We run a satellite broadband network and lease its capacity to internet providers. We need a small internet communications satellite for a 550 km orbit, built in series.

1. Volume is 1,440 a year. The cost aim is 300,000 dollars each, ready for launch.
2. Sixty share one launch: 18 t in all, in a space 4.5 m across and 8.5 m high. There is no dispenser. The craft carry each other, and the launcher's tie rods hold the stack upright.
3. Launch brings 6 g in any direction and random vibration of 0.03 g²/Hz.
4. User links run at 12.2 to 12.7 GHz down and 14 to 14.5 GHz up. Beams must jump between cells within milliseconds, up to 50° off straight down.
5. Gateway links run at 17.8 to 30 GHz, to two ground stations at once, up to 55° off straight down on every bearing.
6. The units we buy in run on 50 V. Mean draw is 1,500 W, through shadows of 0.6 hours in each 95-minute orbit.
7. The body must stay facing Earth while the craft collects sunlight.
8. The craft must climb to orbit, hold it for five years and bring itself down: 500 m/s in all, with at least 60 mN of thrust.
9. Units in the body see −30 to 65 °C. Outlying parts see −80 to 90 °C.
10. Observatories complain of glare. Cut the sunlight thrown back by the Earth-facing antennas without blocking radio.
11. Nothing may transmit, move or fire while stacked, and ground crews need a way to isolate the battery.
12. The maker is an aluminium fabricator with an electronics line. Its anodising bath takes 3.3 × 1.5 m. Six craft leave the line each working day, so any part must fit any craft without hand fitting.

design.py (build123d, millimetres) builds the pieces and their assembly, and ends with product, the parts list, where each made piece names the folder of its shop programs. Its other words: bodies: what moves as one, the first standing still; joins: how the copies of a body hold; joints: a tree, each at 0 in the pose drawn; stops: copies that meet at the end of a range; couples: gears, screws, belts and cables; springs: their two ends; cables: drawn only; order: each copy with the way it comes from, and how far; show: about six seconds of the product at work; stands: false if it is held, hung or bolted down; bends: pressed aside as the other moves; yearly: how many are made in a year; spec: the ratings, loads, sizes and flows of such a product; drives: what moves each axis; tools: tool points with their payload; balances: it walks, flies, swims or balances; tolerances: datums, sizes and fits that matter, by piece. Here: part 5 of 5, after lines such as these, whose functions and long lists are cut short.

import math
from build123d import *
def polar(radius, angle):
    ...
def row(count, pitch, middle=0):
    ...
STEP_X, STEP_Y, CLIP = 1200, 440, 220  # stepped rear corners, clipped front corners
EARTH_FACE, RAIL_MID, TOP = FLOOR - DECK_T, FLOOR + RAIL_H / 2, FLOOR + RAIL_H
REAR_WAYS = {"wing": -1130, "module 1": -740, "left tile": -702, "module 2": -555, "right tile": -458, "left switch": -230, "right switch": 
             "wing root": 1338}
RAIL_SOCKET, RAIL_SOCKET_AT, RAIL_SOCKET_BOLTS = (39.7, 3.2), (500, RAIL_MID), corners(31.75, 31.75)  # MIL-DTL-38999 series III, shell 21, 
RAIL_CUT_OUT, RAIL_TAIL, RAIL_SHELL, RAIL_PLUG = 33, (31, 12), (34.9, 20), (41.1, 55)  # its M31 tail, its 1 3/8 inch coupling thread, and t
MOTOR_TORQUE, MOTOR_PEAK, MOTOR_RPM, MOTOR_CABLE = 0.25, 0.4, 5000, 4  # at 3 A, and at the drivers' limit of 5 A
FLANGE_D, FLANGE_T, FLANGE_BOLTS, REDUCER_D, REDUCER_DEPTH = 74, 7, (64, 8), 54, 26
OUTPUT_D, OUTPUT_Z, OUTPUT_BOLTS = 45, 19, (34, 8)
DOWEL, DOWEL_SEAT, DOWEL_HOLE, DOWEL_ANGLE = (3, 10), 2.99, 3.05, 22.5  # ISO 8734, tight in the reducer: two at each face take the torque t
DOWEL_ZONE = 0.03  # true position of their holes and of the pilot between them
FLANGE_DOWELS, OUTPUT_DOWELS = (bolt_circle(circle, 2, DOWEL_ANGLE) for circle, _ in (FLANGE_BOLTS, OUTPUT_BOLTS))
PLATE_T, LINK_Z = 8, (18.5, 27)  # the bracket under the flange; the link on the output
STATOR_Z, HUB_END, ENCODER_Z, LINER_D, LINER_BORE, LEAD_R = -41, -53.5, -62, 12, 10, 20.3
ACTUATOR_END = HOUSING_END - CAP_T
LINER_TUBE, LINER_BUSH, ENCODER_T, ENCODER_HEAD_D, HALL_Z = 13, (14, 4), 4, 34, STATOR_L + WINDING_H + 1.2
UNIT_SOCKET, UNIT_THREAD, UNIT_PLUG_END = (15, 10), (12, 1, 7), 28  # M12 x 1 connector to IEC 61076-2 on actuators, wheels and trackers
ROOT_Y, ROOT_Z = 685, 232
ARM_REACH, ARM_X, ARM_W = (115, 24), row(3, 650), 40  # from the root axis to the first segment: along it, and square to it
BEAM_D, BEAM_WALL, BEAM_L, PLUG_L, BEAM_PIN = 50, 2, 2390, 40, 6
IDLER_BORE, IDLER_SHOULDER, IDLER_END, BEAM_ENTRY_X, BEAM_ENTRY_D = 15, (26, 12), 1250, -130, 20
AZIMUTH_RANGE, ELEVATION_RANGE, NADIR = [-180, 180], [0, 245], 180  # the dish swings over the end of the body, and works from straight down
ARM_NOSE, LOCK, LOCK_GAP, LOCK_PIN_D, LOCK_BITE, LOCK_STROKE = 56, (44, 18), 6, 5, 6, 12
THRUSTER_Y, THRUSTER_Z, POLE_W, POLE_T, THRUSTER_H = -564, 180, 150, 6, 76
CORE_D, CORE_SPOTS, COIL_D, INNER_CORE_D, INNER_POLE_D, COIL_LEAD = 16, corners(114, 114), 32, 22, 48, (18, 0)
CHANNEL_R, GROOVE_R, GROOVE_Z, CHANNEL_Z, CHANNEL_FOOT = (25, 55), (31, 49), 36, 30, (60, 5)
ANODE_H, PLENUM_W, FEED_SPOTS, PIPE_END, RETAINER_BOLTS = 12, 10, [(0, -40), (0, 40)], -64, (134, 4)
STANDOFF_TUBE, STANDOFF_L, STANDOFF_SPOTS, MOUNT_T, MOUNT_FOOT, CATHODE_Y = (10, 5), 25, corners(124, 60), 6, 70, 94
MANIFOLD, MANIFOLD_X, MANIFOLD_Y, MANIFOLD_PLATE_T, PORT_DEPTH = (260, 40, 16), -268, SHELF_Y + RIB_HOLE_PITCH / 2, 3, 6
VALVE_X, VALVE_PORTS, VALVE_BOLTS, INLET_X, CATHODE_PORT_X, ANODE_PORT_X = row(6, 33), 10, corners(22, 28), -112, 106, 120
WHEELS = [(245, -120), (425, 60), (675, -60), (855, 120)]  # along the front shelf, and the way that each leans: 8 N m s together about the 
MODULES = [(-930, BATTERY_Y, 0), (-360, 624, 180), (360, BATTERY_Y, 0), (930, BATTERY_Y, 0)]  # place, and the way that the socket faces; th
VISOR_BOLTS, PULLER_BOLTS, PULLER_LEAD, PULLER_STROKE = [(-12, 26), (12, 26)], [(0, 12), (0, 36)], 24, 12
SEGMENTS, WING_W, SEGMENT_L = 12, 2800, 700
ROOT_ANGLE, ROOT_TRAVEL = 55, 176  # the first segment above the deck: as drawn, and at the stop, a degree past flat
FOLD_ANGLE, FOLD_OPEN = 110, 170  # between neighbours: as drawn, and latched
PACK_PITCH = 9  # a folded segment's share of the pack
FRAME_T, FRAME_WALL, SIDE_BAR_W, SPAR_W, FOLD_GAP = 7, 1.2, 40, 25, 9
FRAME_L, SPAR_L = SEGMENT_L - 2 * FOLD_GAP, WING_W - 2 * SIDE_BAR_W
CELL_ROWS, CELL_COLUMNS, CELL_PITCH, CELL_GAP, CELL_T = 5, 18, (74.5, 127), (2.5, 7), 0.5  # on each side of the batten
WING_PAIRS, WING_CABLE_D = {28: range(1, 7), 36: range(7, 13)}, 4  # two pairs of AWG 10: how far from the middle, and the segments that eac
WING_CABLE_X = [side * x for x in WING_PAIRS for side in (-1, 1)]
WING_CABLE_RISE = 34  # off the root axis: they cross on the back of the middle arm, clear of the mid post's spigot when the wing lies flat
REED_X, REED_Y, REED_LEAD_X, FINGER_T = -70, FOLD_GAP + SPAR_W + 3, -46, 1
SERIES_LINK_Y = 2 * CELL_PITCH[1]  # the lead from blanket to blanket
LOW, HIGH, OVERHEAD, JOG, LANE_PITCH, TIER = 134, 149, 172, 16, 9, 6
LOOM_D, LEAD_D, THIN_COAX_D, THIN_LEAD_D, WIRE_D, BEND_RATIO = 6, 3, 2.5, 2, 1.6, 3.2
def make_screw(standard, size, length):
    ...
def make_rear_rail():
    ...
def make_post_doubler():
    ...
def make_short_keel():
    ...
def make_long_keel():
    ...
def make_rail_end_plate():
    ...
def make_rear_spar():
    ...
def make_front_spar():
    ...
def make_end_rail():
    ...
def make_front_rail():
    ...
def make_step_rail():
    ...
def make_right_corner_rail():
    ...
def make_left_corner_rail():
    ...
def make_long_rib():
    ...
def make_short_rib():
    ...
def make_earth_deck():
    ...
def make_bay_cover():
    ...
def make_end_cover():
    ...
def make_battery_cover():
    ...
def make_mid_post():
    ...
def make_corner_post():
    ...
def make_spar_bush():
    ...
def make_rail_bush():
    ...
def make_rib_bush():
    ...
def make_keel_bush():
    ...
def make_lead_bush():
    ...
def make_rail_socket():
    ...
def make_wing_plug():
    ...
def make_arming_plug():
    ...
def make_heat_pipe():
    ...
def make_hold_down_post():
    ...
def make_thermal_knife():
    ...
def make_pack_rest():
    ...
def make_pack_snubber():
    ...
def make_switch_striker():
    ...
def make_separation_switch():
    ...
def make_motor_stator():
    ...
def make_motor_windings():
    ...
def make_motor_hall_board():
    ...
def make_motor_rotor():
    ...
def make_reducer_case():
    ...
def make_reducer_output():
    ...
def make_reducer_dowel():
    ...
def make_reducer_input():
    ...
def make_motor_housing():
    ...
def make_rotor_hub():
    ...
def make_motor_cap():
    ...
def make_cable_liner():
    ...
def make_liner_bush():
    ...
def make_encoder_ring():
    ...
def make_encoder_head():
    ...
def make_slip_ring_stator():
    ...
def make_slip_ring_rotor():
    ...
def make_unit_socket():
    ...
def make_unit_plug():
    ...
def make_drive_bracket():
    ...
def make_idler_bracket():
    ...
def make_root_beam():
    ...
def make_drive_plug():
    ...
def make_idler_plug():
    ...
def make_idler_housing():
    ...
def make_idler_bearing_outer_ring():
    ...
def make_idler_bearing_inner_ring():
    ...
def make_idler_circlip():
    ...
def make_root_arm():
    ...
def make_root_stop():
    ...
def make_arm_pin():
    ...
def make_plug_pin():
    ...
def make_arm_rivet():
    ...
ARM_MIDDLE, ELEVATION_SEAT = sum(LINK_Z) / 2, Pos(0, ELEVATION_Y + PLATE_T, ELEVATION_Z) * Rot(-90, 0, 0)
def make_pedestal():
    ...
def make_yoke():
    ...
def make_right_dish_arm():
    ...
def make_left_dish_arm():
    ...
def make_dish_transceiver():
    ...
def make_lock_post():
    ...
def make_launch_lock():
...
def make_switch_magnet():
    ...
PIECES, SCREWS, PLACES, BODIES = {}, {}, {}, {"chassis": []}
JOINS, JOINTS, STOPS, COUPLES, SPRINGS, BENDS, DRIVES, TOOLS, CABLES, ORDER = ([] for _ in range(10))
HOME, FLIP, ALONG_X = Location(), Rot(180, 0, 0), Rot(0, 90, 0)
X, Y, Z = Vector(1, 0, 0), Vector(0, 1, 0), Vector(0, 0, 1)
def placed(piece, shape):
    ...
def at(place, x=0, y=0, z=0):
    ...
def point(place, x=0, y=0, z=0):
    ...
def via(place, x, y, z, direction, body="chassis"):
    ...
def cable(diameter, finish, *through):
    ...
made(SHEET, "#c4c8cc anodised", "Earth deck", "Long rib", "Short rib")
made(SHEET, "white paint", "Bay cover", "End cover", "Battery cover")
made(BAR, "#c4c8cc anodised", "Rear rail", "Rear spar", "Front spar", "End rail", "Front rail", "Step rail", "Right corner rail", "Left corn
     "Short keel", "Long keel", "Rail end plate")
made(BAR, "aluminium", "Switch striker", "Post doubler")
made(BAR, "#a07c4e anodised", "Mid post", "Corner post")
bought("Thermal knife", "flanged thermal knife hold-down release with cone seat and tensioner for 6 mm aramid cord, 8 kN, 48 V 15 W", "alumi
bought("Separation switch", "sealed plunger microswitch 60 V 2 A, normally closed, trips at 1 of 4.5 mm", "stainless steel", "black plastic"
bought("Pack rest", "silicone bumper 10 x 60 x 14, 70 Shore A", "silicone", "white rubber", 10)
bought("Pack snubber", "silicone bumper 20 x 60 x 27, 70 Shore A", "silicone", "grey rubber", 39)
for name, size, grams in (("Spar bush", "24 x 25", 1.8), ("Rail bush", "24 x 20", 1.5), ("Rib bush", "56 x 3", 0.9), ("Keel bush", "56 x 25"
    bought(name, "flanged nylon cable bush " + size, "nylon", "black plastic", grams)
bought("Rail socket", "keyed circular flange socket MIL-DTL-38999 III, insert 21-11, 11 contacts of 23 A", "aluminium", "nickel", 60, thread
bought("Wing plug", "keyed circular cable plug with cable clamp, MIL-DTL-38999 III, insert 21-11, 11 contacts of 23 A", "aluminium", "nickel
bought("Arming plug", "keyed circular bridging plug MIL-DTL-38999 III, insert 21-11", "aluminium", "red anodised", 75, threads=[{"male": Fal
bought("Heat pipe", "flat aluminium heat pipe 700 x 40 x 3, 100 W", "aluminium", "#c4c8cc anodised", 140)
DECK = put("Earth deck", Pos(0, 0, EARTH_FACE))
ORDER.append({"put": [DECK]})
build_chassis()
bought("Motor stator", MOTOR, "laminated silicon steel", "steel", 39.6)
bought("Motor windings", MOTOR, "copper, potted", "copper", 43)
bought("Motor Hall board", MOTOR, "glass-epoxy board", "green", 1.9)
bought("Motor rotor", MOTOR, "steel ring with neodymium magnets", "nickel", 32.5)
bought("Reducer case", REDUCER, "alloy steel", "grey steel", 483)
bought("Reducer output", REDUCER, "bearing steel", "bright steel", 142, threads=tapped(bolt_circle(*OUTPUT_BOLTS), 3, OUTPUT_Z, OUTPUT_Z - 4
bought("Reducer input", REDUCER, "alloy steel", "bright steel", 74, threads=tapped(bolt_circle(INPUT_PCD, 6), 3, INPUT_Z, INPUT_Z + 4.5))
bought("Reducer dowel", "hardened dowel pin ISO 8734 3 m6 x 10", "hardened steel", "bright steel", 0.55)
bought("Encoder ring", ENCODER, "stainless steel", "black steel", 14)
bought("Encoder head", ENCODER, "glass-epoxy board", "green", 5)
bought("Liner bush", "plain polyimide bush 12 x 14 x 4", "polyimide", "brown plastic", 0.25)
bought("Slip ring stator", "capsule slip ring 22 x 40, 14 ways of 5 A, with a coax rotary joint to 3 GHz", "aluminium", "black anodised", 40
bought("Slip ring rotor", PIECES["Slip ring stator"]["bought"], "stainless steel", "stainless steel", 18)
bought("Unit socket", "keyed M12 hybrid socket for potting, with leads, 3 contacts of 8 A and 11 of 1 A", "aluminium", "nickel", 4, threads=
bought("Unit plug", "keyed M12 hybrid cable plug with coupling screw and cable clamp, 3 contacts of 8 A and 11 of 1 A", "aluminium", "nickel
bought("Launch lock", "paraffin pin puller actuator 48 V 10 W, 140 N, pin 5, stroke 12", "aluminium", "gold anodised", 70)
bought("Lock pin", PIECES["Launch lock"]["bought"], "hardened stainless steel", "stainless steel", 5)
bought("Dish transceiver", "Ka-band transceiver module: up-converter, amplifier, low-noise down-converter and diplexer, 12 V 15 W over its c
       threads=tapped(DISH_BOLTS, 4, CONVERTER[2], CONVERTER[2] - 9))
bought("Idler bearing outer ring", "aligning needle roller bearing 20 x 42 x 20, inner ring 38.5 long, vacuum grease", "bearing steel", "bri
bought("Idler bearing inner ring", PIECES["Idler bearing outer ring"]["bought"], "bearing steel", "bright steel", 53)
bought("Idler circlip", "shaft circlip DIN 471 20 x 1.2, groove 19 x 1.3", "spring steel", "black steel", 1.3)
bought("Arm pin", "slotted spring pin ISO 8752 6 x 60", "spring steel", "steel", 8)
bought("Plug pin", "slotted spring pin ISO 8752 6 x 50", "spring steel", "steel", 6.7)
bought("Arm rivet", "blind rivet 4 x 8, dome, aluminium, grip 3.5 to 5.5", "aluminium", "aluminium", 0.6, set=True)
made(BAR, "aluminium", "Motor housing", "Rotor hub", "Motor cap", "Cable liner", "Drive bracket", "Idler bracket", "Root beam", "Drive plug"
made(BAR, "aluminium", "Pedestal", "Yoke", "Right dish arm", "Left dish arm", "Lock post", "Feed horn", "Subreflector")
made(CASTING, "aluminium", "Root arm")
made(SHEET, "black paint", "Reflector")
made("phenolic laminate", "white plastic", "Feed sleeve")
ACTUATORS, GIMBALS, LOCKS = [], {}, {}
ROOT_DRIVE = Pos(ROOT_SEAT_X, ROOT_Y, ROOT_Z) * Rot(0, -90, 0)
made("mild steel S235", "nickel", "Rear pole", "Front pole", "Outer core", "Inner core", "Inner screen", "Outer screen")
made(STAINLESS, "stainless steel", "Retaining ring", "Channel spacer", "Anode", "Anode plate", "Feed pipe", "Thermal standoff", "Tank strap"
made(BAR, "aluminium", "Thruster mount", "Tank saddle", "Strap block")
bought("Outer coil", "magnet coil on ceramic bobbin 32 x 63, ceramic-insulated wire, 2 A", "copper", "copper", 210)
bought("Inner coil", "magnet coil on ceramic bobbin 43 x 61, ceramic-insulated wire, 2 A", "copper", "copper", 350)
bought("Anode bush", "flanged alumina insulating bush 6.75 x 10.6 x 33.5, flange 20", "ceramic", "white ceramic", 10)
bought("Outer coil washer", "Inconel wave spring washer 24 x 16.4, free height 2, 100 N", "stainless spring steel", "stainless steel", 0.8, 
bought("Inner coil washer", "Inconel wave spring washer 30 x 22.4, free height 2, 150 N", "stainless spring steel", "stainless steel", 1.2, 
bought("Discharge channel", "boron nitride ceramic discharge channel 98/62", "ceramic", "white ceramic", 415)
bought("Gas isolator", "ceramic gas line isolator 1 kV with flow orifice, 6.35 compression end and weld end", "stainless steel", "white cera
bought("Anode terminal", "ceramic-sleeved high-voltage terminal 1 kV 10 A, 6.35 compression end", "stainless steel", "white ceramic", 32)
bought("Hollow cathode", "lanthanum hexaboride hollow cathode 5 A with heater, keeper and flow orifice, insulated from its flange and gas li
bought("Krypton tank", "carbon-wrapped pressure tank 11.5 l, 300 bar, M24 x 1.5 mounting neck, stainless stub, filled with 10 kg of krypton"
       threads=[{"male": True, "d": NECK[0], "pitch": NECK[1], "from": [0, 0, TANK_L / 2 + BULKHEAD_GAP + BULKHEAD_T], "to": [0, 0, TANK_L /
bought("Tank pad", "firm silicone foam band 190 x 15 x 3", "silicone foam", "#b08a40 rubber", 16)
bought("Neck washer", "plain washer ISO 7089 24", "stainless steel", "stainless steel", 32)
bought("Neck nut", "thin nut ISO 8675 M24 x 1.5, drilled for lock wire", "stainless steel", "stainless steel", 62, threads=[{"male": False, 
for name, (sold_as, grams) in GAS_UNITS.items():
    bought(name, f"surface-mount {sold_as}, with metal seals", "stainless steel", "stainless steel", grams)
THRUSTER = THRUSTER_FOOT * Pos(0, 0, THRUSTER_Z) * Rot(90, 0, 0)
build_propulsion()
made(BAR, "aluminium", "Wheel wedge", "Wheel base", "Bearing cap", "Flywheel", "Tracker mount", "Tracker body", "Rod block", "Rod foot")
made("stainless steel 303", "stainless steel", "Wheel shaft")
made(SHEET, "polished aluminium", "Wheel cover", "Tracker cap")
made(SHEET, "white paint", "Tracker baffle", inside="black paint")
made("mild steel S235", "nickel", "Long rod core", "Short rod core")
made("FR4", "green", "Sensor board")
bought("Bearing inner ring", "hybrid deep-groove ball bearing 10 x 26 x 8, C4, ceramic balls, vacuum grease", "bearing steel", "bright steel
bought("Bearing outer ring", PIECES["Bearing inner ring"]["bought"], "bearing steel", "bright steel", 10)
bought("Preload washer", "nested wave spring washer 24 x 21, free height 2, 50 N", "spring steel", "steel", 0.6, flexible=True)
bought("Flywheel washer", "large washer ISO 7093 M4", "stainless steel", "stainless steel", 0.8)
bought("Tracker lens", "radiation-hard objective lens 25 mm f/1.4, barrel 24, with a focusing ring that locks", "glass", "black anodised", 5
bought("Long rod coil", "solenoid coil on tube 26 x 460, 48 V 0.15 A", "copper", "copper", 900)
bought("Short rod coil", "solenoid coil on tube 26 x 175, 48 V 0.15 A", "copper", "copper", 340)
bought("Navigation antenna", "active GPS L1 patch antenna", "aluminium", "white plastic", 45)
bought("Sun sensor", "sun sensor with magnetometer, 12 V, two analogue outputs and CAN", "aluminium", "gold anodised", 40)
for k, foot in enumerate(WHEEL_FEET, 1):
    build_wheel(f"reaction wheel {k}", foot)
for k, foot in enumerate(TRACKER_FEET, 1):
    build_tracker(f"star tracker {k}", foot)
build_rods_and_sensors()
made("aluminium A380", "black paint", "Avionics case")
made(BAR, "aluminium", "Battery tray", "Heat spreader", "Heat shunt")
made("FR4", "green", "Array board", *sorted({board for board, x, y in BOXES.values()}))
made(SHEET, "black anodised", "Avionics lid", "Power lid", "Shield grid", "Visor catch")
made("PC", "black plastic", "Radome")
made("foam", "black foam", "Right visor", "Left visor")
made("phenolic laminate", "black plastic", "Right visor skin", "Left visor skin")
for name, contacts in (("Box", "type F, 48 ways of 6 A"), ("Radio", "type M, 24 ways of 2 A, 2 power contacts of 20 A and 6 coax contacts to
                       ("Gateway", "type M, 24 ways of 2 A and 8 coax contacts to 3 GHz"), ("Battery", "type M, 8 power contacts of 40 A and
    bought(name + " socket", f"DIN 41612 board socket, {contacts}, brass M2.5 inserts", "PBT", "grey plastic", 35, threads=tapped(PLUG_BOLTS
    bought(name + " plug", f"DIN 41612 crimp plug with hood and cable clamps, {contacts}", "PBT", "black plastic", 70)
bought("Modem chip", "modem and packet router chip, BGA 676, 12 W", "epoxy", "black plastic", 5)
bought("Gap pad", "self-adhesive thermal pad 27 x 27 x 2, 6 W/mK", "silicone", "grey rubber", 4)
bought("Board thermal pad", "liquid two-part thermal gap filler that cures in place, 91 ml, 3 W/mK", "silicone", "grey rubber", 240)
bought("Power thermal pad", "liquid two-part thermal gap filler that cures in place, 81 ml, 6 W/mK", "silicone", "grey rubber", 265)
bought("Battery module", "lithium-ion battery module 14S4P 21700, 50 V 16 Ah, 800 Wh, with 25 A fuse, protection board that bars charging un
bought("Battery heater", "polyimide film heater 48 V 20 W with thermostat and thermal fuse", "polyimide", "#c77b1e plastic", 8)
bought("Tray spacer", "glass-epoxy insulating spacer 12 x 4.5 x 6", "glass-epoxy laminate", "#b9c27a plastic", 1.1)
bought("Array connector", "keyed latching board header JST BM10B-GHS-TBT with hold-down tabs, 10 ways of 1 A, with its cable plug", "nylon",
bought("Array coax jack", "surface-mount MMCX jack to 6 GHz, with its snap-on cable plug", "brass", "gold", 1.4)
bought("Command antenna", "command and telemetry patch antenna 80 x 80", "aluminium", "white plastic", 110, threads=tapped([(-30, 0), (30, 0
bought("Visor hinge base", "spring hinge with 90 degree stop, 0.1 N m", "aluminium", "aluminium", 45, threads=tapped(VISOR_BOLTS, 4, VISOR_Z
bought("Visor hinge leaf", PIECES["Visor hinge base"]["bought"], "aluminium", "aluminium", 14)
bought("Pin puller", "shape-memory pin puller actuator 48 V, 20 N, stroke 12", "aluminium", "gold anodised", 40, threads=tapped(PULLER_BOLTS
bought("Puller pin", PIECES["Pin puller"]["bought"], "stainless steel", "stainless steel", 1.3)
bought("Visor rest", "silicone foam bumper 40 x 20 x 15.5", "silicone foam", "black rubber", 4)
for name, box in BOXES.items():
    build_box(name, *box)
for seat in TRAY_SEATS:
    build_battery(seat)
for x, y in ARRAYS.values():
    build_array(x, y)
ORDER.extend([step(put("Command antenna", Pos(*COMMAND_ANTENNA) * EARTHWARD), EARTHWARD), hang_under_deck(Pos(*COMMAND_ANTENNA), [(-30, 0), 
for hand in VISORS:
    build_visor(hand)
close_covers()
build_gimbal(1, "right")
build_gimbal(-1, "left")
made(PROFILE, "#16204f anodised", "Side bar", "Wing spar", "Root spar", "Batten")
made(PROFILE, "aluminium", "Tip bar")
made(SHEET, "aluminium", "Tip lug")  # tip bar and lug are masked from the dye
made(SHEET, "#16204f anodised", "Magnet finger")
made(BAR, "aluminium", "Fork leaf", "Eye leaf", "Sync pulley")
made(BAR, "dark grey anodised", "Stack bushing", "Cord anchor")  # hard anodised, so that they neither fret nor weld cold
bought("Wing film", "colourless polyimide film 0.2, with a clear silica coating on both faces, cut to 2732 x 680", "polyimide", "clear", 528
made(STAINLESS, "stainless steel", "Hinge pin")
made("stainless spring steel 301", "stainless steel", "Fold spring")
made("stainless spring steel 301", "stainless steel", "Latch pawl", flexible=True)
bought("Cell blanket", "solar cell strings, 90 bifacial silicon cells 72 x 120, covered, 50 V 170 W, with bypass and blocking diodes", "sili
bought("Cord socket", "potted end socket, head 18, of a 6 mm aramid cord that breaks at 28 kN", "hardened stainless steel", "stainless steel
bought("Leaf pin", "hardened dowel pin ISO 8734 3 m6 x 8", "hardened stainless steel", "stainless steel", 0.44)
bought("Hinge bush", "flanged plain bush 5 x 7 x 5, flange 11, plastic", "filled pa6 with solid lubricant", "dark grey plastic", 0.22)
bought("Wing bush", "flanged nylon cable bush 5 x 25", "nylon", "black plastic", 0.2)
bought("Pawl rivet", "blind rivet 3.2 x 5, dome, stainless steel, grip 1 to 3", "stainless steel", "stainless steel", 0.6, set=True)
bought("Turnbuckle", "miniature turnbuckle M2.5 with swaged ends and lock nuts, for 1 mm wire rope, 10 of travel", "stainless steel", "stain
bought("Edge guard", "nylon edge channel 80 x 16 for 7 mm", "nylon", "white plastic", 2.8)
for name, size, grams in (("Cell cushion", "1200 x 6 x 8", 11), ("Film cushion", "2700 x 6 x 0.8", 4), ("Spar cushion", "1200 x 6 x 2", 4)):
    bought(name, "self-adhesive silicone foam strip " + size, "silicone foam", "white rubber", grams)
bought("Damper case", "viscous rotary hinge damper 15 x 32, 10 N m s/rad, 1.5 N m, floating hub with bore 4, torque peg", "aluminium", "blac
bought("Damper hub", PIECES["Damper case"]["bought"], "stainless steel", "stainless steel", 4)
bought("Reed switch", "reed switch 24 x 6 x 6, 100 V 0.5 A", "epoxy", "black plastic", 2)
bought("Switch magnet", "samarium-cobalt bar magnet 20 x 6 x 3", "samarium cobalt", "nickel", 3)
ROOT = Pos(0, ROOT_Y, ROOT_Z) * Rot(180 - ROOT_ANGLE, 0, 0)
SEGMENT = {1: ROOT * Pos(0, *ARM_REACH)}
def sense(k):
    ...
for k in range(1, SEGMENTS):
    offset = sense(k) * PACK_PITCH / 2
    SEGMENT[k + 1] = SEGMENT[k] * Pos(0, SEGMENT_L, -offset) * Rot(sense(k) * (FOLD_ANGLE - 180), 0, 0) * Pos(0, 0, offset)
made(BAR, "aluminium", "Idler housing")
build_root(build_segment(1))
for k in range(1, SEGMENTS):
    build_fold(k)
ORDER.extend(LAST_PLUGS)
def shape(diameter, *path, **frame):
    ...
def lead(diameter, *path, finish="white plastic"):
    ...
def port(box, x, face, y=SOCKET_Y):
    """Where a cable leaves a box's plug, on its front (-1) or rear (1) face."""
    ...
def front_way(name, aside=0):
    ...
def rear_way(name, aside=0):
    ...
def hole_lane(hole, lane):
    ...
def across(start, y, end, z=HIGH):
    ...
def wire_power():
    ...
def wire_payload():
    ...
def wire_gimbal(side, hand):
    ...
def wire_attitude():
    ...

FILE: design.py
def wire_thruster():
    box = "thruster supply"
    terminal = at(THRUSTER, *FEED_SPOTS[0], PIPE_END)
    lead(MOTOR_CABLE, terminal, terminal + Y * 40, front_way("anode"), port(box, 0, -1), finish="red plastic")
    (x, y), wire = CORE_SPOTS[2], COIL_D / 2 - 1
    starts = [[(5, CATHODE_Y - 5, -36), (36, CATHODE_Y - 36, -36), (36, LOW - THRUSTER_Z, -90)], [(*COIL_LEAD, -1), (*COIL_LEAD, -12), (86, 0, -12), (86, LOW - THRUSTER_Z, -110)],
              [(x + wire, y, 14), (x + 37, y, 14), (x + 37, LOW - THRUSTER_Z, -110)]]
    for start, aside in zip(starts, (-4, 0, 4)):
        spar = front_way("magnets", aside)
        lead(LEAD_D, *[at(THRUSTER, *p) for p in start], spar, port(box, spar[0], -1))
    for turn in (0, 90, 180):  # the outer coils are in series
        lead(THIN_LEAD_D, *[at(THRUSTER * Rot(0, 0, turn), u, v, 14) for u, v in ((44, 64.5), (24, 74), (-24, 74), (-44, 64.5))])
    for k, (x, radius) in enumerate(zip(VALVE_X[1::2], (9, 12, 11)), -1):
        spar = front_way("valves", 4 * k)
        lead(LEAD_D, *across((MANIFOLD_X + x, MANIFOLD_Y + radius, LOW), MANIFOLD_Y + 38 - 4 * k, spar, LOW - 14), *across(spar, hole_lane(-2, -5 - k), port(box, 10 * k - 30, -1)))


def wire_wing():
    x = REAR_WAYS["wing root"]
    plug = at(ROOT_DRIVE, LEAD_R, 0, ACTUATOR_END - UNIT_PLUG_END)
    lead(MOTOR_CABLE, plug, (x, ROOT_Y, plug.Z), (x, ROOT_Y - 45, LOW), *across(rear_way("wing root"), hole_lane(3, 0), port("right driver", 40, 1)))

    def through_root(diameter, x, lane, end, aside, k, y, z, beside_pin, lift=0):
        """Lays the cable from a box to the wing's socket, and gives the way on from its plug through the hollow idler and the beam to the first spar."""
        spar, pin, bight = rear_way("wing", aside), (RAIL_SOCKET_AT[0] - 5 * k, RAIL_MID - TIER / 2 + lift), -IDLER_END - 64 - 5 * k
        turn = 6 * sorted([*WING_CABLE_X, REED_LEAD_X]).index(x)
        lead(diameter, *[Vector(p) + Z * lift for p in across(end, lane, spar)], (spar[0], *pin), (RAIL_TAIL[1] - STEP_X, *pin), finish="#16204f plastic")
        return [*shape(diameter, (-STEP_X - RAIL_PLUG[1], *pin), (bight, *pin), (bight, ROOT_Y - 45, RAIL_MID), (bight, *tuple(at(ROOT, 0, y, z))[1:]), at(ROOT, -IDLER_END - 30, y, z)),
                *shape(diameter, (-BEAM_L / 2, y, z), (6 - BEAM_L / 2, y, z), ((PLUG_L - BEAM_L) / 2 - 2, y, beside_pin), (BEAM_ENTRY_X - y, y, beside_pin), (BEAM_ENTRY_X - y, 40, beside_pin),
                       (BEAM_ENTRY_X - 15 + turn, 86 - turn, WING_CABLE_RISE), (x, 98 - 1.2 * turn, WING_CABLE_RISE), (x, ARM_REACH[0] + 3, ARM_REACH[1]), (x, ARM_REACH[0] + FOLD_GAP, ARM_REACH[1]), place=ROOT, body="segment 1")]

    def to_tab(x, end):
        """Along the batten, from the tab of a blanket toward one end of the segment."""
        return [(x, SEGMENT_L / 2 + end * y, z) for y, z in ((8, CELL_T + (WING_CABLE_D - FRAME_T) / 2), (40, 0), (FRAME_L / 2, 0))]

    for pair, (out, served) in enumerate(WING_PAIRS.items()):
        for pole in (1, -1):
            tail = through_root(WING_CABLE_D, pole * out, hole_lane(3, (pole - 1) / 2), port("power unit", 5 * pole - 5, 1), 3 * pole, -pole * (1 + pair), 2.4 * pole * (1 - 2 * pair), 3.2 * pole, 5.4 * pole, TIER * pair)[:-1]
            for k in range(1, served[-1] + 1):  # a pair changes sides in a slack loop at each fold
                frame, here = {"place": SEGMENT[k], "body": f"segment {k}"}, pole * out * sense(k)
                if k in served:
                    cable(WING_CABLE_D, "#16204f plastic", tail, shape(WING_CABLE_D, *to_tab(here, -1)[::-1], **frame))
                    tail = shape(WING_CABLE_D, *to_tab(here, 1), **frame)
                else:
                    tail += shape(WING_CABLE_D, *[(here, y, 0) for y in row(2, FRAME_L, SEGMENT_L / 2)], **frame)
                crest = SEGMENT[k] * Pos(0, SEGMENT_L, -sense(k) * PACK_PITCH / 2) * Rot(sense(k) * FOLD_ANGLE / 2, 0, 0)
                tail += via(crest, 0, 24 + 5 * pole + (28 + 10 * pole) * pair, 0, X * -here, frame["body"])
    tab = CELL_T + (WIRE_D - FRAME_T) / 2
    for k, place in SEGMENT.items():  # joins the two blankets in series
        cable(WIRE_D, "#16204f plastic", *[via(place, x, SEGMENT_L / 2 + SERIES_LINK_Y, z, X, f"segment {k}") for x, z in ((-24, tab), (-14, -1), (14, -1), (24, tab))])
    reed = [(REED_LEAD_X, FOLD_GAP + SPAR_W, 0), (REED_LEAD_X, SEGMENT_L - REED_Y, 0), (REED_X + 12, SEGMENT_L - REED_Y, 0)]
    cable(THIN_LEAD_D, "#16204f plastic", through_root(THIN_LEAD_D, REED_LEAD_X, hole_lane(3, 2), port("left driver", -40, 1), -8, 0, 6.3, 0, 4.4, TIER / 2), shape(THIN_LEAD_D, *reed, place=SEGMENT[1], body="segment 1"))


def wire_actuators():
    hall_board = STATOR_Z - HALL_Z
    for place, body in ACTUATORS:  # the encoder's lead joins the motor's at the Hall board, and both go to the socket
        cable(WIRE_D, "white plastic", shape(WIRE_D, (17, 0, ENCODER_Z - 2), (22.2, 0, ENCODER_Z - 2), (22.2, 0, hall_board), place=place * Rot(0, 0, 25), body=body))
        cable(MOTOR_CABLE, "white plastic", shape(MOTOR_CABLE, (LEAD_R, 0, hall_board), (LEAD_R, 0, ACTUATOR_END), place=place, body=body))


wire_actuators()
wire_power()
wire_payload()
wire_gimbal(1, "right")
wire_gimbal(-1, "left")
wire_attitude()
wire_thruster()
wire_wing()


def dowel_pattern(face, spots, pilot, depth):
    """The close positions of a seat on a reducer; the metal lies under the face."""
    (x, y), _ = spots
    bores = [{"at": list(at(face, *spot, -z)), "d": d, "size": "H7", "position": DOWEL_ZONE} for spot, d, z in [((0, 0), pilot, depth), *[(spot, DOWEL_HOLE, PLATE_T / 2) for spot in spots]]]
    return {"general": "ISO 2768-mK", "datums": [list(at(face, -y, x)), bores[0]["at"], bores[1]["at"]], "features": bores}


def flange_pattern(face=HOME):
    return dowel_pattern(face, FLANGE_DOWELS, REDUCER_D + 0.02, PLATE_T / 2)


def output_pattern(side=1):
    return dowel_pattern(Pos(0, 0, OUTPUT_Z) * FLIP, [(side * x, -y) for x, y in OUTPUT_DOWELS], OUTPUT_D + 0.04, (LINK_Z[0] - OUTPUT_Z) / 2)


TOLERANCES = {"Drive bracket": flange_pattern(), "Pedestal": flange_pattern(), "Yoke": flange_pattern(ELEVATION_SEAT),
              "Drive plug": output_pattern(), "Right dish arm": output_pattern(), "Left dish arm": output_pattern(-1)}
TOLERANCES["Yoke"]["features"] += output_pattern()["features"]


def both(joint, value):
    return {f"{hand} {joint}": value for hand in ("right", "left")}


def spin(angle):
    return {f"reaction wheel {k}": angle * sense(k) for k in range(1, len(WHEELS) + 1)}


if __name__ == "__main__":
    assembly = Compound(children=[
        *placed("Earth deck", make_earth_deck()),  # Earth deck
        *placed("Rear spar", make_rear_spar()),  # Rear spar
        *placed("Front spar", make_front_spar()),  # Front spar
        *placed("Rear rail", make_rear_rail()),  # Rear rail
        *placed("Spar bush", make_spar_bush()),  # Spar bush
        *placed("Step rail", make_step_rail()),  # Step rail
        *placed("End rail", make_end_rail()),  # End rail
        *placed("Front rail", make_front_rail()),  # Front rail
        *placed("Right corner rail", make_right_corner_rail()),  # Right corner rail
        *placed("Hold-down post", make_hold_down_post()),  # Hold-down post
        *placed("Lead bush", make_lead_bush()),  # Lead bush
        *placed("Short rib", make_short_rib()),  # Short rib
        *placed("Long rib", make_long_rib()),  # Long rib
        *placed("Short keel", make_short_keel()),  # Short keel
        *placed("Long keel", make_long_keel()),  # Long keel
        *placed("Keel bush", make_keel_bush()),  # Keel bush
        *placed("Rail end plate", make_rail_end_plate()),  # Rail end plate
        *placed("Rib bush", make_rib_bush()),  # Rib bush
        *placed("Left corner rail", make_left_corner_rail()),  # Left corner rail
        *placed("Tank bulkhead", make_tank_bulkhead()),  # Tank bulkhead
        *placed("Post doubler", make_post_doubler()),  # Post doubler
        *placed("Mid post", make_mid_post()),  # Mid post
        *placed("Cap screw M10x30, thread lock", make_screw(*SCREWS["Cap screw M10x30, thread lock"])),  # Cap screw M10x30, thread lock
        *placed("Switch striker", make_switch_striker()),  # Switch striker
        *placed("Button screw M3x12, thread lock", make_screw(*SCREWS["Button screw M3x12, thread lock"])),  # Button screw M3x12, thread lock
        *placed("Separation switch", make_separation_switch()),  # Separation switch
        *placed("Corner post", make_corner_post()),  # Corner post
        *placed("Cap screw M8x25, thread lock", make_screw(*SCREWS["Cap screw M8x25, thread lock"])),  # Cap screw M8x25, thread lock
        *placed("Thermal knife", make_thermal_knife()),  # Thermal knife
        *placed("Rail socket", make_rail_socket()),  # Rail socket
        *placed("Arming plug", make_arming_plug()),  # Arming plug
        *placed("Wing plug", make_wing_plug()),  # Wing plug
        *placed("Rear pole", make_rear_pole()),  # Rear pole
        *placed("Inner core", make_inner_core()),  # Inner core
        *placed("Inner screen", make_inner_screen()),  # Inner screen
        *placed("Outer screen", make_outer_screen()),  # Outer screen
        *placed("Outer core", make_outer_core()),  # Outer core
        *placed("Outer coil", make_outer_coil()),  # Outer coil
        *placed("Outer coil washer", make_outer_coil_washer()),  # Outer coil washer
        *placed("Anode", make_anode()),  # Anode
        *placed("Feed pipe", make_feed_pipe()),  # Feed pipe
        *placed("Anode terminal", make_anode_terminal()),  # Anode terminal
        *placed("Gas isolator", make_gas_isolator()),  # Gas isolator
        *placed("Hollow cathode", make_hollow_cathode()),  # Hollow cathode
        *placed("Inner coil washer", make_inner_coil_washer()),  # Inner coil washer
        *placed("Inner coil", make_inner_coil()),  # Inner coil
        *placed("Cap screw M6x16, lock wire", make_screw(*SCREWS["Cap screw M6x16, lock wire"])),  # Cap screw M6x16, lock wire
        *placed("Channel spacer", make_channel_spacer()),  # Channel spacer
        *placed("Discharge channel", make_discharge_channel()),  # Discharge channel
        *placed("Retaining ring", make_retaining_ring()),  # Retaining ring
        *placed("Cap screw M4x40, lock wire", make_screw(*SCREWS["Cap screw M4x40, lock wire"])),  # Cap screw M4x40, lock wire
        *placed("Anode plate", make_anode_plate()),  # Anode plate
        *placed("Anode bush", make_anode_bush()),  # Anode bush
        *placed("Front pole", make_front_pole()),  # Front pole
        *placed("Thermal standoff", make_thermal_standoff()),  # Thermal standoff
        *placed("Thruster mount", make_thruster_mount()),  # Thruster mount
        *placed("Cap screw M4x12, lock wire", make_screw(*SCREWS["Cap screw M4x12, lock wire"])),  # Cap screw M4x12, lock wire
        *placed("Countersunk screw M4x10, thread lock", make_screw(*SCREWS["Countersunk screw M4x10, thread lock"])),  # Countersunk screw M4x10, thread lock
        *placed("Countersunk screw M4x16, thread lock", make_screw(*SCREWS["Countersunk screw M4x16, thread lock"])),  # Countersunk screw M4x16, thread lock
        *placed("Gas manifold", make_gas_manifold()),  # Gas manifold
        *placed("Manifold plate", make_manifold_plate()),  # Manifold plate
        *placed("Krypton tank", make_krypton_tank()),  # Krypton tank
        *placed("Tank pad", make_tank_pad()),  # Tank pad
        *placed("Neck washer", make_neck_washer()),  # Neck washer
        *placed("Neck nut", make_neck_nut()),  # Neck nut
        *placed("Tank saddle", make_tank_saddle()),  # Tank saddle
        *placed("Tank strap", make_tank_strap()),  # Tank strap
        *placed("Strap block", make_strap_block()),  # Strap block
        *placed("Cap screw M6x16, thread lock", make_screw(*SCREWS["Cap screw M6x16, thread lock"])),  # Cap screw M6x16, thread lock
        *placed("Tank line", make_tank_line()),  # Tank line
        *placed("Anode line", make_anode_line()),  # Anode line
        *placed("Cathode line", make_cathode_line()),  # Cathode line
        *placed("Fill valve", make_fill_valve()),  # Fill valve
        *placed("Cap screw M3x8, thread lock", make_screw(*SCREWS["Cap screw M3x8, thread lock"])),  # Cap screw M3x8, thread lock
        *placed("Pressure transducer", make_pressure_transducer()),  # Pressure transducer
        *placed("Gas filter", make_gas_filter()),  # Gas filter
        *placed("Latch valve", make_latch_valve()),  # Latch valve
        *placed("Gas regulator", make_gas_regulator()),  # Gas regulator
        *placed("Flow valve", make_flow_valve()),  # Flow valve
        *placed("Wheel base", make_wheel_base()),  # Wheel base
        *placed("Wheel shaft", make_wheel_shaft()),  # Wheel shaft
        *placed("Motor stator", make_motor_stator()),  # Motor stator
        *placed("Motor windings", make_motor_windings()),  # Motor windings
        *placed("Motor Hall board", make_motor_hall_board()),  # Motor Hall board
        *placed("Motor rotor", make_motor_rotor()),  # Motor rotor
        *placed("Bearing inner ring", make_bearing_inner_ring()),  # Bearing inner ring
        *placed("Bearing outer ring", make_bearing_outer_ring()),  # Bearing outer ring
        *placed("Wheel wedge", make_wheel_wedge()),  # Wheel wedge
        *placed("Unit socket", make_unit_socket()),  # Unit socket
        *placed("Preload washer", make_preload_washer()),  # Preload washer
        *placed("Bearing cap", make_bearing_cap()),  # Bearing cap
        *placed("Flywheel", make_flywheel()),  # Flywheel
        *placed("Flywheel washer", make_flywheel_washer()),  # Flywheel washer
        *placed("Cap screw M4x8, thread lock", make_screw(*SCREWS["Cap screw M4x8, thread lock"])),  # Cap screw M4x8, thread lock
        *placed("Wheel cover", make_wheel_cover()),  # Wheel cover
        *placed("Cap screw M4x12, thread lock", make_screw(*SCREWS["Cap screw M4x12, thread lock"])),  # Cap screw M4x12, thread lock
        *placed("Cap screw M4x16, thread lock", make_screw(*SCREWS["Cap screw M4x16, thread lock"])),  # Cap screw M4x16, thread lock
        *placed("Unit plug", make_unit_plug()),  # Unit plug
        *placed("Tracker body", make_tracker_body()),  # Tracker body
        *placed("Sensor board", make_sensor_board()),  # Sensor board
        *placed("Tracker lens", make_tracker_lens()),  # Tracker lens
        *placed("Tracker cap", make_tracker_cap()),  # Tracker cap
        *placed("Tracker mount", make_tracker_mount()),  # Tracker mount
        *placed("Tracker baffle", make_tracker_baffle()),  # Tracker baffle
        *placed("Cap screw M3x12, thread lock", make_screw(*SCREWS["Cap screw M3x12, thread lock"])),  # Cap screw M3x12, thread lock
        *placed("Long rod core", make_long_rod_core()),  # Long rod core
        *placed("Long rod coil", make_long_rod_coil()),  # Long rod coil
        *placed("Rod block", make_rod_block()),  # Rod block
        *placed("Short rod core", make_short_rod_core()),  # Short rod core
        *placed("Short rod coil", make_short_rod_coil()),  # Short rod coil
        *placed("Rod foot", make_rod_foot()),  # Rod foot
        *placed("Navigation antenna", make_navigation_antenna()),  # Navigation antenna
        *placed("Button screw M4x8, thread lock", make_screw(*SCREWS["Button screw M4x8, thread lock"])),  # Button screw M4x8, thread lock
        *placed("Sun sensor", make_sun_sensor()),  # Sun sensor
        *placed("Modem board", make_modem_board()),  # Modem board
        *placed("Avionics lid", make_avionics_lid()),  # Avionics lid
        *placed("Radio socket", make_radio_socket()),  # Radio socket
        *placed("Cap screw M2.5x6, thread lock", make_screw(*SCREWS["Cap screw M2.5x6, thread lock"])),  # Cap screw M2.5x6, thread lock
        *placed("Radio plug", make_radio_plug()),  # Radio plug
        *placed("Gateway socket", make_gateway_socket()),  # Gateway socket
        *placed("Gateway plug", make_gateway_plug()),  # Gateway plug
        *placed("Cap screw M2.5x10, thread lock", make_screw(*SCREWS["Cap screw M2.5x10, thread lock"])),  # Cap screw M2.5x10, thread lock
        *placed("Modem chip", make_modem_chip()),  # Modem chip
        *placed("Gap pad", make_gap_pad()),  # Gap pad
        *placed("Heat shunt", make_heat_shunt()),  # Heat shunt
        *placed("Avionics case", make_avionics_case()),  # Avionics case
        *placed("Board thermal pad", make_board_thermal_pad()),  # Board thermal pad
        *placed("Button screw M3x8, thread lock", make_screw(*SCREWS["Button screw M3x8, thread lock"])),  # Button screw M3x8, thread lock
        *placed("Motor driver board", make_motor_driver_board()),  # Motor driver board
        *placed("Box socket", make_box_socket()),  # Box socket
        *placed("Box plug", make_box_plug()),  # Box plug
        *placed("Flight computer board", make_flight_computer_board()),  # Flight computer board
        *placed("Gateway converter board", make_gateway_converter_board()),  # Gateway converter board
        *placed("Thruster supply board", make_thruster_supply_board()),  # Thruster supply board
        *placed("Heat pipe", make_heat_pipe()),  # Heat pipe
        *placed("Power board", make_power_board()),  # Power board
        *placed("Power lid", make_power_lid()),  # Power lid
        *placed("Power socket", make_power_socket()),  # Power socket
        *placed("Power plug", make_power_plug()),  # Power plug
        *placed("Battery socket", make_battery_socket()),  # Battery socket
        *placed("Battery plug", make_battery_plug()),  # Battery plug
        *placed("Power thermal pad", make_power_thermal_pad()),  # Power thermal pad
        *placed("Battery tray", make_battery_tray()),  # Battery tray
        *placed("Tray spacer", make_tray_spacer()),  # Tray spacer
        *placed("Battery heater", make_battery_heater()),  # Battery heater
        *placed("Battery module", make_battery_module()),  # Battery module
        *placed("Heat spreader", make_heat_spreader()),  # Heat spreader
        *placed("Shield grid", make_shield_grid()),  # Shield grid
        *placed("Array board", make_array_board()),  # Array board
        *placed("Array connector", make_array_connector()),  # Array connector
        *placed("Array coax jack", make_array_coax_jack()),  # Array coax jack
        *placed("Radome", make_radome()),  # Radome
        *placed("Cap screw M4x10, thread lock", make_screw(*SCREWS["Cap screw M4x10, thread lock"])),  # Cap screw M4x10, thread lock
        *placed("Command antenna", make_command_antenna()),  # Command antenna
        *placed("Right visor", make_right_visor()),  # Right visor
        *placed("Right visor skin", make_right_visor_skin()),  # Right visor skin
        *placed("Visor rest", make_visor_rest()),  # Visor rest
        *placed("Visor hinge base", make_visor_hinge_base()),  # Visor hinge base
        *placed("Visor hinge leaf", make_visor_hinge_leaf()),  # Visor hinge leaf
        *placed("Visor catch", make_visor_catch()),  # Visor catch
        *placed("Pin puller", make_pin_puller()),  # Pin puller
        *placed("Puller pin", make_puller_pin()),  # Puller pin
        *placed("Left visor", make_left_visor()),  # Left visor
        *placed("Left visor skin", make_left_visor_skin()),  # Left visor skin
        *placed("Bay cover", make_bay_cover()),  # Bay cover
        *placed("Pack rest", make_pack_rest()),  # Pack rest
        *placed("Battery cover", make_battery_cover()),  # Battery cover
        *placed("End cover", make_end_cover()),  # End cover
        *placed("Pack snubber", make_pack_snubber()),  # Pack snubber
        *placed("Pedestal", make_pedestal()),  # Pedestal
        *placed("Reducer case", make_reducer_case()),  # Reducer case
        *placed("Reducer output", make_reducer_output()),  # Reducer output
        *placed("Reducer dowel", make_reducer_dowel()),  # Reducer dowel
        *placed("Reducer input", make_reducer_input()),  # Reducer input
        *placed("Rotor hub", make_rotor_hub()),  # Rotor hub
        *placed("Motor housing", make_motor_housing()),  # Motor housing
        *placed("Cap screw M3x25, thread lock", make_screw(*SCREWS["Cap screw M3x25, thread lock"])),  # Cap screw M3x25, thread lock
        *placed("Cap screw M3x20, thread lock", make_screw(*SCREWS["Cap screw M3x20, thread lock"])),  # Cap screw M3x20, thread lock
        *placed("Yoke", make_yoke()),  # Yoke
        *placed("Cable liner", make_cable_liner()),  # Cable liner
        *placed("Motor cap", make_motor_cap()),  # Motor cap
        *placed("Liner bush", make_liner_bush()),  # Liner bush
        *placed("Encoder head", make_encoder_head()),  # Encoder head
        *placed("Encoder ring", make_encoder_ring()),  # Encoder ring
        *placed("Slip ring stator", make_slip_ring_stator()),  # Slip ring stator
        *placed("Slip ring rotor", make_slip_ring_rotor()),  # Slip ring rotor
        *placed("Cap screw M3x6, thread lock", make_screw(*SCREWS["Cap screw M3x6, thread lock"])),  # Cap screw M3x6, thread lock
        *placed("Right dish arm", make_right_dish_arm()),  # Right dish arm
        *placed("Cap screw M6x20, thread lock", make_screw(*SCREWS["Cap screw M6x20, thread lock"])),  # Cap screw M6x20, thread lock
        *placed("Rail bush", make_rail_bush()),  # Rail bush
        *placed("Lock post", make_lock_post()),  # Lock post
        *placed("Launch lock", make_launch_lock()),  # Launch lock
        *placed("Lock pin", make_lock_pin()),  # Lock pin
        *placed("Dish transceiver", make_dish_transceiver()),  # Dish transceiver
        *placed("Feed horn", make_feed_horn()),  # Feed horn
        *placed("Feed sleeve", make_feed_sleeve()),  # Feed sleeve
        *placed("Reflector", make_reflector()),  # Reflector
        *placed("Button screw M4x16, thread lock", make_screw(*SCREWS["Button screw M4x16, thread lock"])),  # Button screw M4x16, thread lock
        *placed("Subreflector", make_subreflector()),  # Subreflector
        *placed("Left dish arm", make_left_dish_arm()),  # Left dish arm
        *placed("Batten", make_batten()),  # Batten
        *placed("Root spar", make_root_spar()),  # Root spar
        *placed("Wing spar", make_wing_spar()),  # Wing spar
        *placed("Side bar", make_side_bar()),  # Side bar
        *placed("Eye leaf", make_eye_leaf()),  # Eye leaf
        *placed("Leaf pin", make_leaf_pin()),  # Leaf pin
        *placed("Hinge bush", make_hinge_bush()),  # Hinge bush
        *placed("Stack bushing", make_stack_bushing()),  # Stack bushing
        *placed("Edge guard", make_edge_guard()),  # Edge guard
        *placed("Fork leaf", make_fork_leaf()),  # Fork leaf
        *placed("Latch pawl", make_latch_pawl()),  # Latch pawl
        *placed("Pawl rivet", make_pawl_rivet()),  # Pawl rivet
        *placed("Wing bush", make_wing_bush()),  # Wing bush
        *placed("Wing film", make_wing_film()),  # Wing film
        *placed("Cell blanket", make_cell_blanket()),  # Cell blanket
        *placed("Film cushion", make_film_cushion()),  # Film cushion
        *placed("Cell cushion", make_cell_cushion()),  # Cell cushion
        *placed("Reed switch", make_reed_switch()),  # Reed switch
        *placed("Drive bracket", make_drive_bracket()),  # Drive bracket

        *placed("Drive plug", make_drive_plug()),  # Drive plug
        *placed("Root beam", make_root_beam()),  # Root beam
        *placed("Root arm", make_root_arm()),  # Root arm
        *placed("Arm rivet", make_arm_rivet()),  # Arm rivet
        *placed("Idler plug", make_idler_plug()),  # Idler plug
        *placed("Arm pin", make_arm_pin()),  # Arm pin
        *placed("Root stop", make_root_stop()),  # Root stop
        *placed("Plug pin", make_plug_pin()),  # Plug pin
        *placed("Idler bracket", make_idler_bracket()),  # Idler bracket
        *placed("Idler housing", make_idler_housing()),  # Idler housing
        *placed("Idler bearing outer ring", make_idler_bearing_outer_ring()),  # Idler bearing outer ring
        *placed("Idler bearing inner ring", make_idler_bearing_inner_ring()),  # Idler bearing inner ring
        *placed("Idler circlip", make_idler_circlip()),  # Idler circlip
        *placed("Fold spring", make_fold_spring()),  # Fold spring
        *placed("Damper hub", make_damper_hub()),  # Damper hub
        *placed("Damper case", make_damper_case()),  # Damper case
        *placed("Spar cushion", make_spar_cushion()),  # Spar cushion
        *placed("Magnet finger", make_magnet_finger()),  # Magnet finger
        *placed("Switch magnet", make_switch_magnet()),  # Switch magnet
        *placed("Hinge pin", make_hinge_pin()),  # Hinge pin
        *placed("Sync pulley", make_sync_pulley()),  # Sync pulley
        *placed("Turnbuckle", make_turnbuckle()),  # Turnbuckle
        *placed("Tip bar", make_tip_bar()),  # Tip bar
        *placed("Tip lug", make_tip_lug()),  # Tip lug
        *placed("Cord anchor", make_cord_anchor()),  # Cord anchor
        *placed("Cord socket", make_cord_socket()),  # Cord socket
    ])

product = {
    "name": "Broadband satellite",
    "yearly": 1440,
    "pieces": PIECES,
    "bodies": BODIES,
    "joins": JOINS,
    "joints": JOINTS,
    "stops": STOPS,
    "couples": COUPLES,
    "springs": SPRINGS,
    "bends": BENDS,
    "drives": DRIVES,
    "tools": TOOLS,
    "tolerances": TOLERANCES,
    # Rails: wing 100 V 41 A (two blankets in series; two pairs of cables, each for six segments and 20.5 A) -> wing plug (two contacts a cable) -> power unit's four chargers, each held to 20 A by its shunt.
    #   At the power unit the wing has four contacts of 40 A a pole in the power socket, and each battery lead has one of its own in the battery socket.
    #   Bus 50 V 80 A from four battery modules (orange, 20 A each) -> power unit's switches and fuses -> looms with the CAN pair: thruster supply 2 x 16 A and wheel driver 20 A (orange,
    #   six contacts each); 10 A each to computer A with the gateway, to computer B, and to the left and the right driver with their modems. From gateway to thruster supply only CAN.
    #   Each box makes its own 12 V and 3.3 V. Battery heaters: their own module's protection board.
    # The stop: until both separation switches close, the power unit keeps every output dead. Without the arming plug the modules' isolators are open;
    #   its socket also takes the ground lead, for charging and CAN.
    # Wheel driver: four wheel motors (3 A, 5 A peak, a fuse each; phases and Hall sensors in one cable each), the two lying torque rods.
    # Right driver: wing root, right azimuth and elevation (phases, Hall sensors and encoder in one cable each), standing torque rod, two thermal knives, two pin pullers, launch lock.
    # Left driver: left azimuth and elevation, two thermal knives, two pin pullers, launch lock, the wing's reed switch. No axis has a brake: nothing has weight in orbit.
    #   The elevation motor's cable and the coax cross the gimbal's axes by slip rings with rotary joints.
    # Thruster supply: anode 300 V 5 A (red, behind four current-limited choppers) for 71 mN, cathode heater 100 W, keeper 1.5 A, cathode return by the arc switch, inner and outer magnets,
    #   both coils of the latch valve, flow valve, pressure transducer.
    # Each computer feeds one star tracker and shares the navigation antenna; trackers and sun sensor (on computer A) report to both by CAN.
    # Traffic, under 3 GHz and by coax contacts: array tiles (12 V 1.5 A each) <-> modems <-> gateway <-> command antenna and the dishes' Ka-band transceivers (brown coax, 12 V 1.3 A).
    #   A tile mixes 2.45 to 2.95 GHz up to 12.2 to 12.7, or 14 to 14.5 down, locked to 50 MHz on the same coax. The gateway switches any modem to either dish.
    "cables": CABLES,
    "order": ORDER,  # the wing hangs on an offloading rig meanwhile, and is folded and corded down last
    "balances": True,  # it flies weightless; root drive and folds can't lift the wing on the ground
    "stands": False,
    "show": [
        {"move": {"fold 1": FOLD_OPEN - FOLD_ANGLE, "wing root": ROOT_ANGLE - FOLD_OPEN / 2, **both("visor pin 1", PULLER_STROKE), **both("visor pin 2", PULLER_STROKE), **both("lock pin", LOCK_STROKE)}, "seconds": 2},
        {"move": {**both("visor", 90), **both("elevation", NADIR), **spin(360)}, "seconds": 1.5},
        {"move": {**both("elevation", 235), "right azimuth": -60, "left azimuth": 60, **spin(720)}, "seconds": 1.2},
        {"move": {**both("elevation", 200), "right azimuth": 70, "left azimuth": -110, "wing root": -65, **spin(1440)}, "seconds": 1.8},
    ],
    # watts: the mean over an orbit; run_hours: an eclipse; bar: the full tank at 65 C; the gas is at 2.5 bar behind the regulator
    # celsius: the body and the units on it; the wing cycles from -80 in eclipse to the 90 under hot
    "spec": {"grams": 260000, "volts": 50, "watts": 1500, "run_hours": 0.6, "celsius": [-30, 65], "g2_per_hz": 0.03,
             "hot": {**dict.fromkeys(("Hollow cathode-1", "Anode-1", "Discharge channel-1"), 400), **dict.fromkeys(("Rear pole-1", "Front pole-1", "Inner core-1", "Inner coil-1"), 300),
                     **{f"Battery heater-{k}": 40 for k in range(1, len(MODULES) + 1)}, **{f"Cell blanket-{k}": 90 for k in range(1, 2 * SEGMENTS + 1)}},
             "flows": [{"of": "krypton gas", "bar": 260, "in": point(HOME, *TANK_LINE[-1]), "out": point(THRUSTER, *polar(sum(GROOVE_R) / 2, 7.5), GROOVE_Z + ANODE_H - 1), "bore": 1.2}]},
}
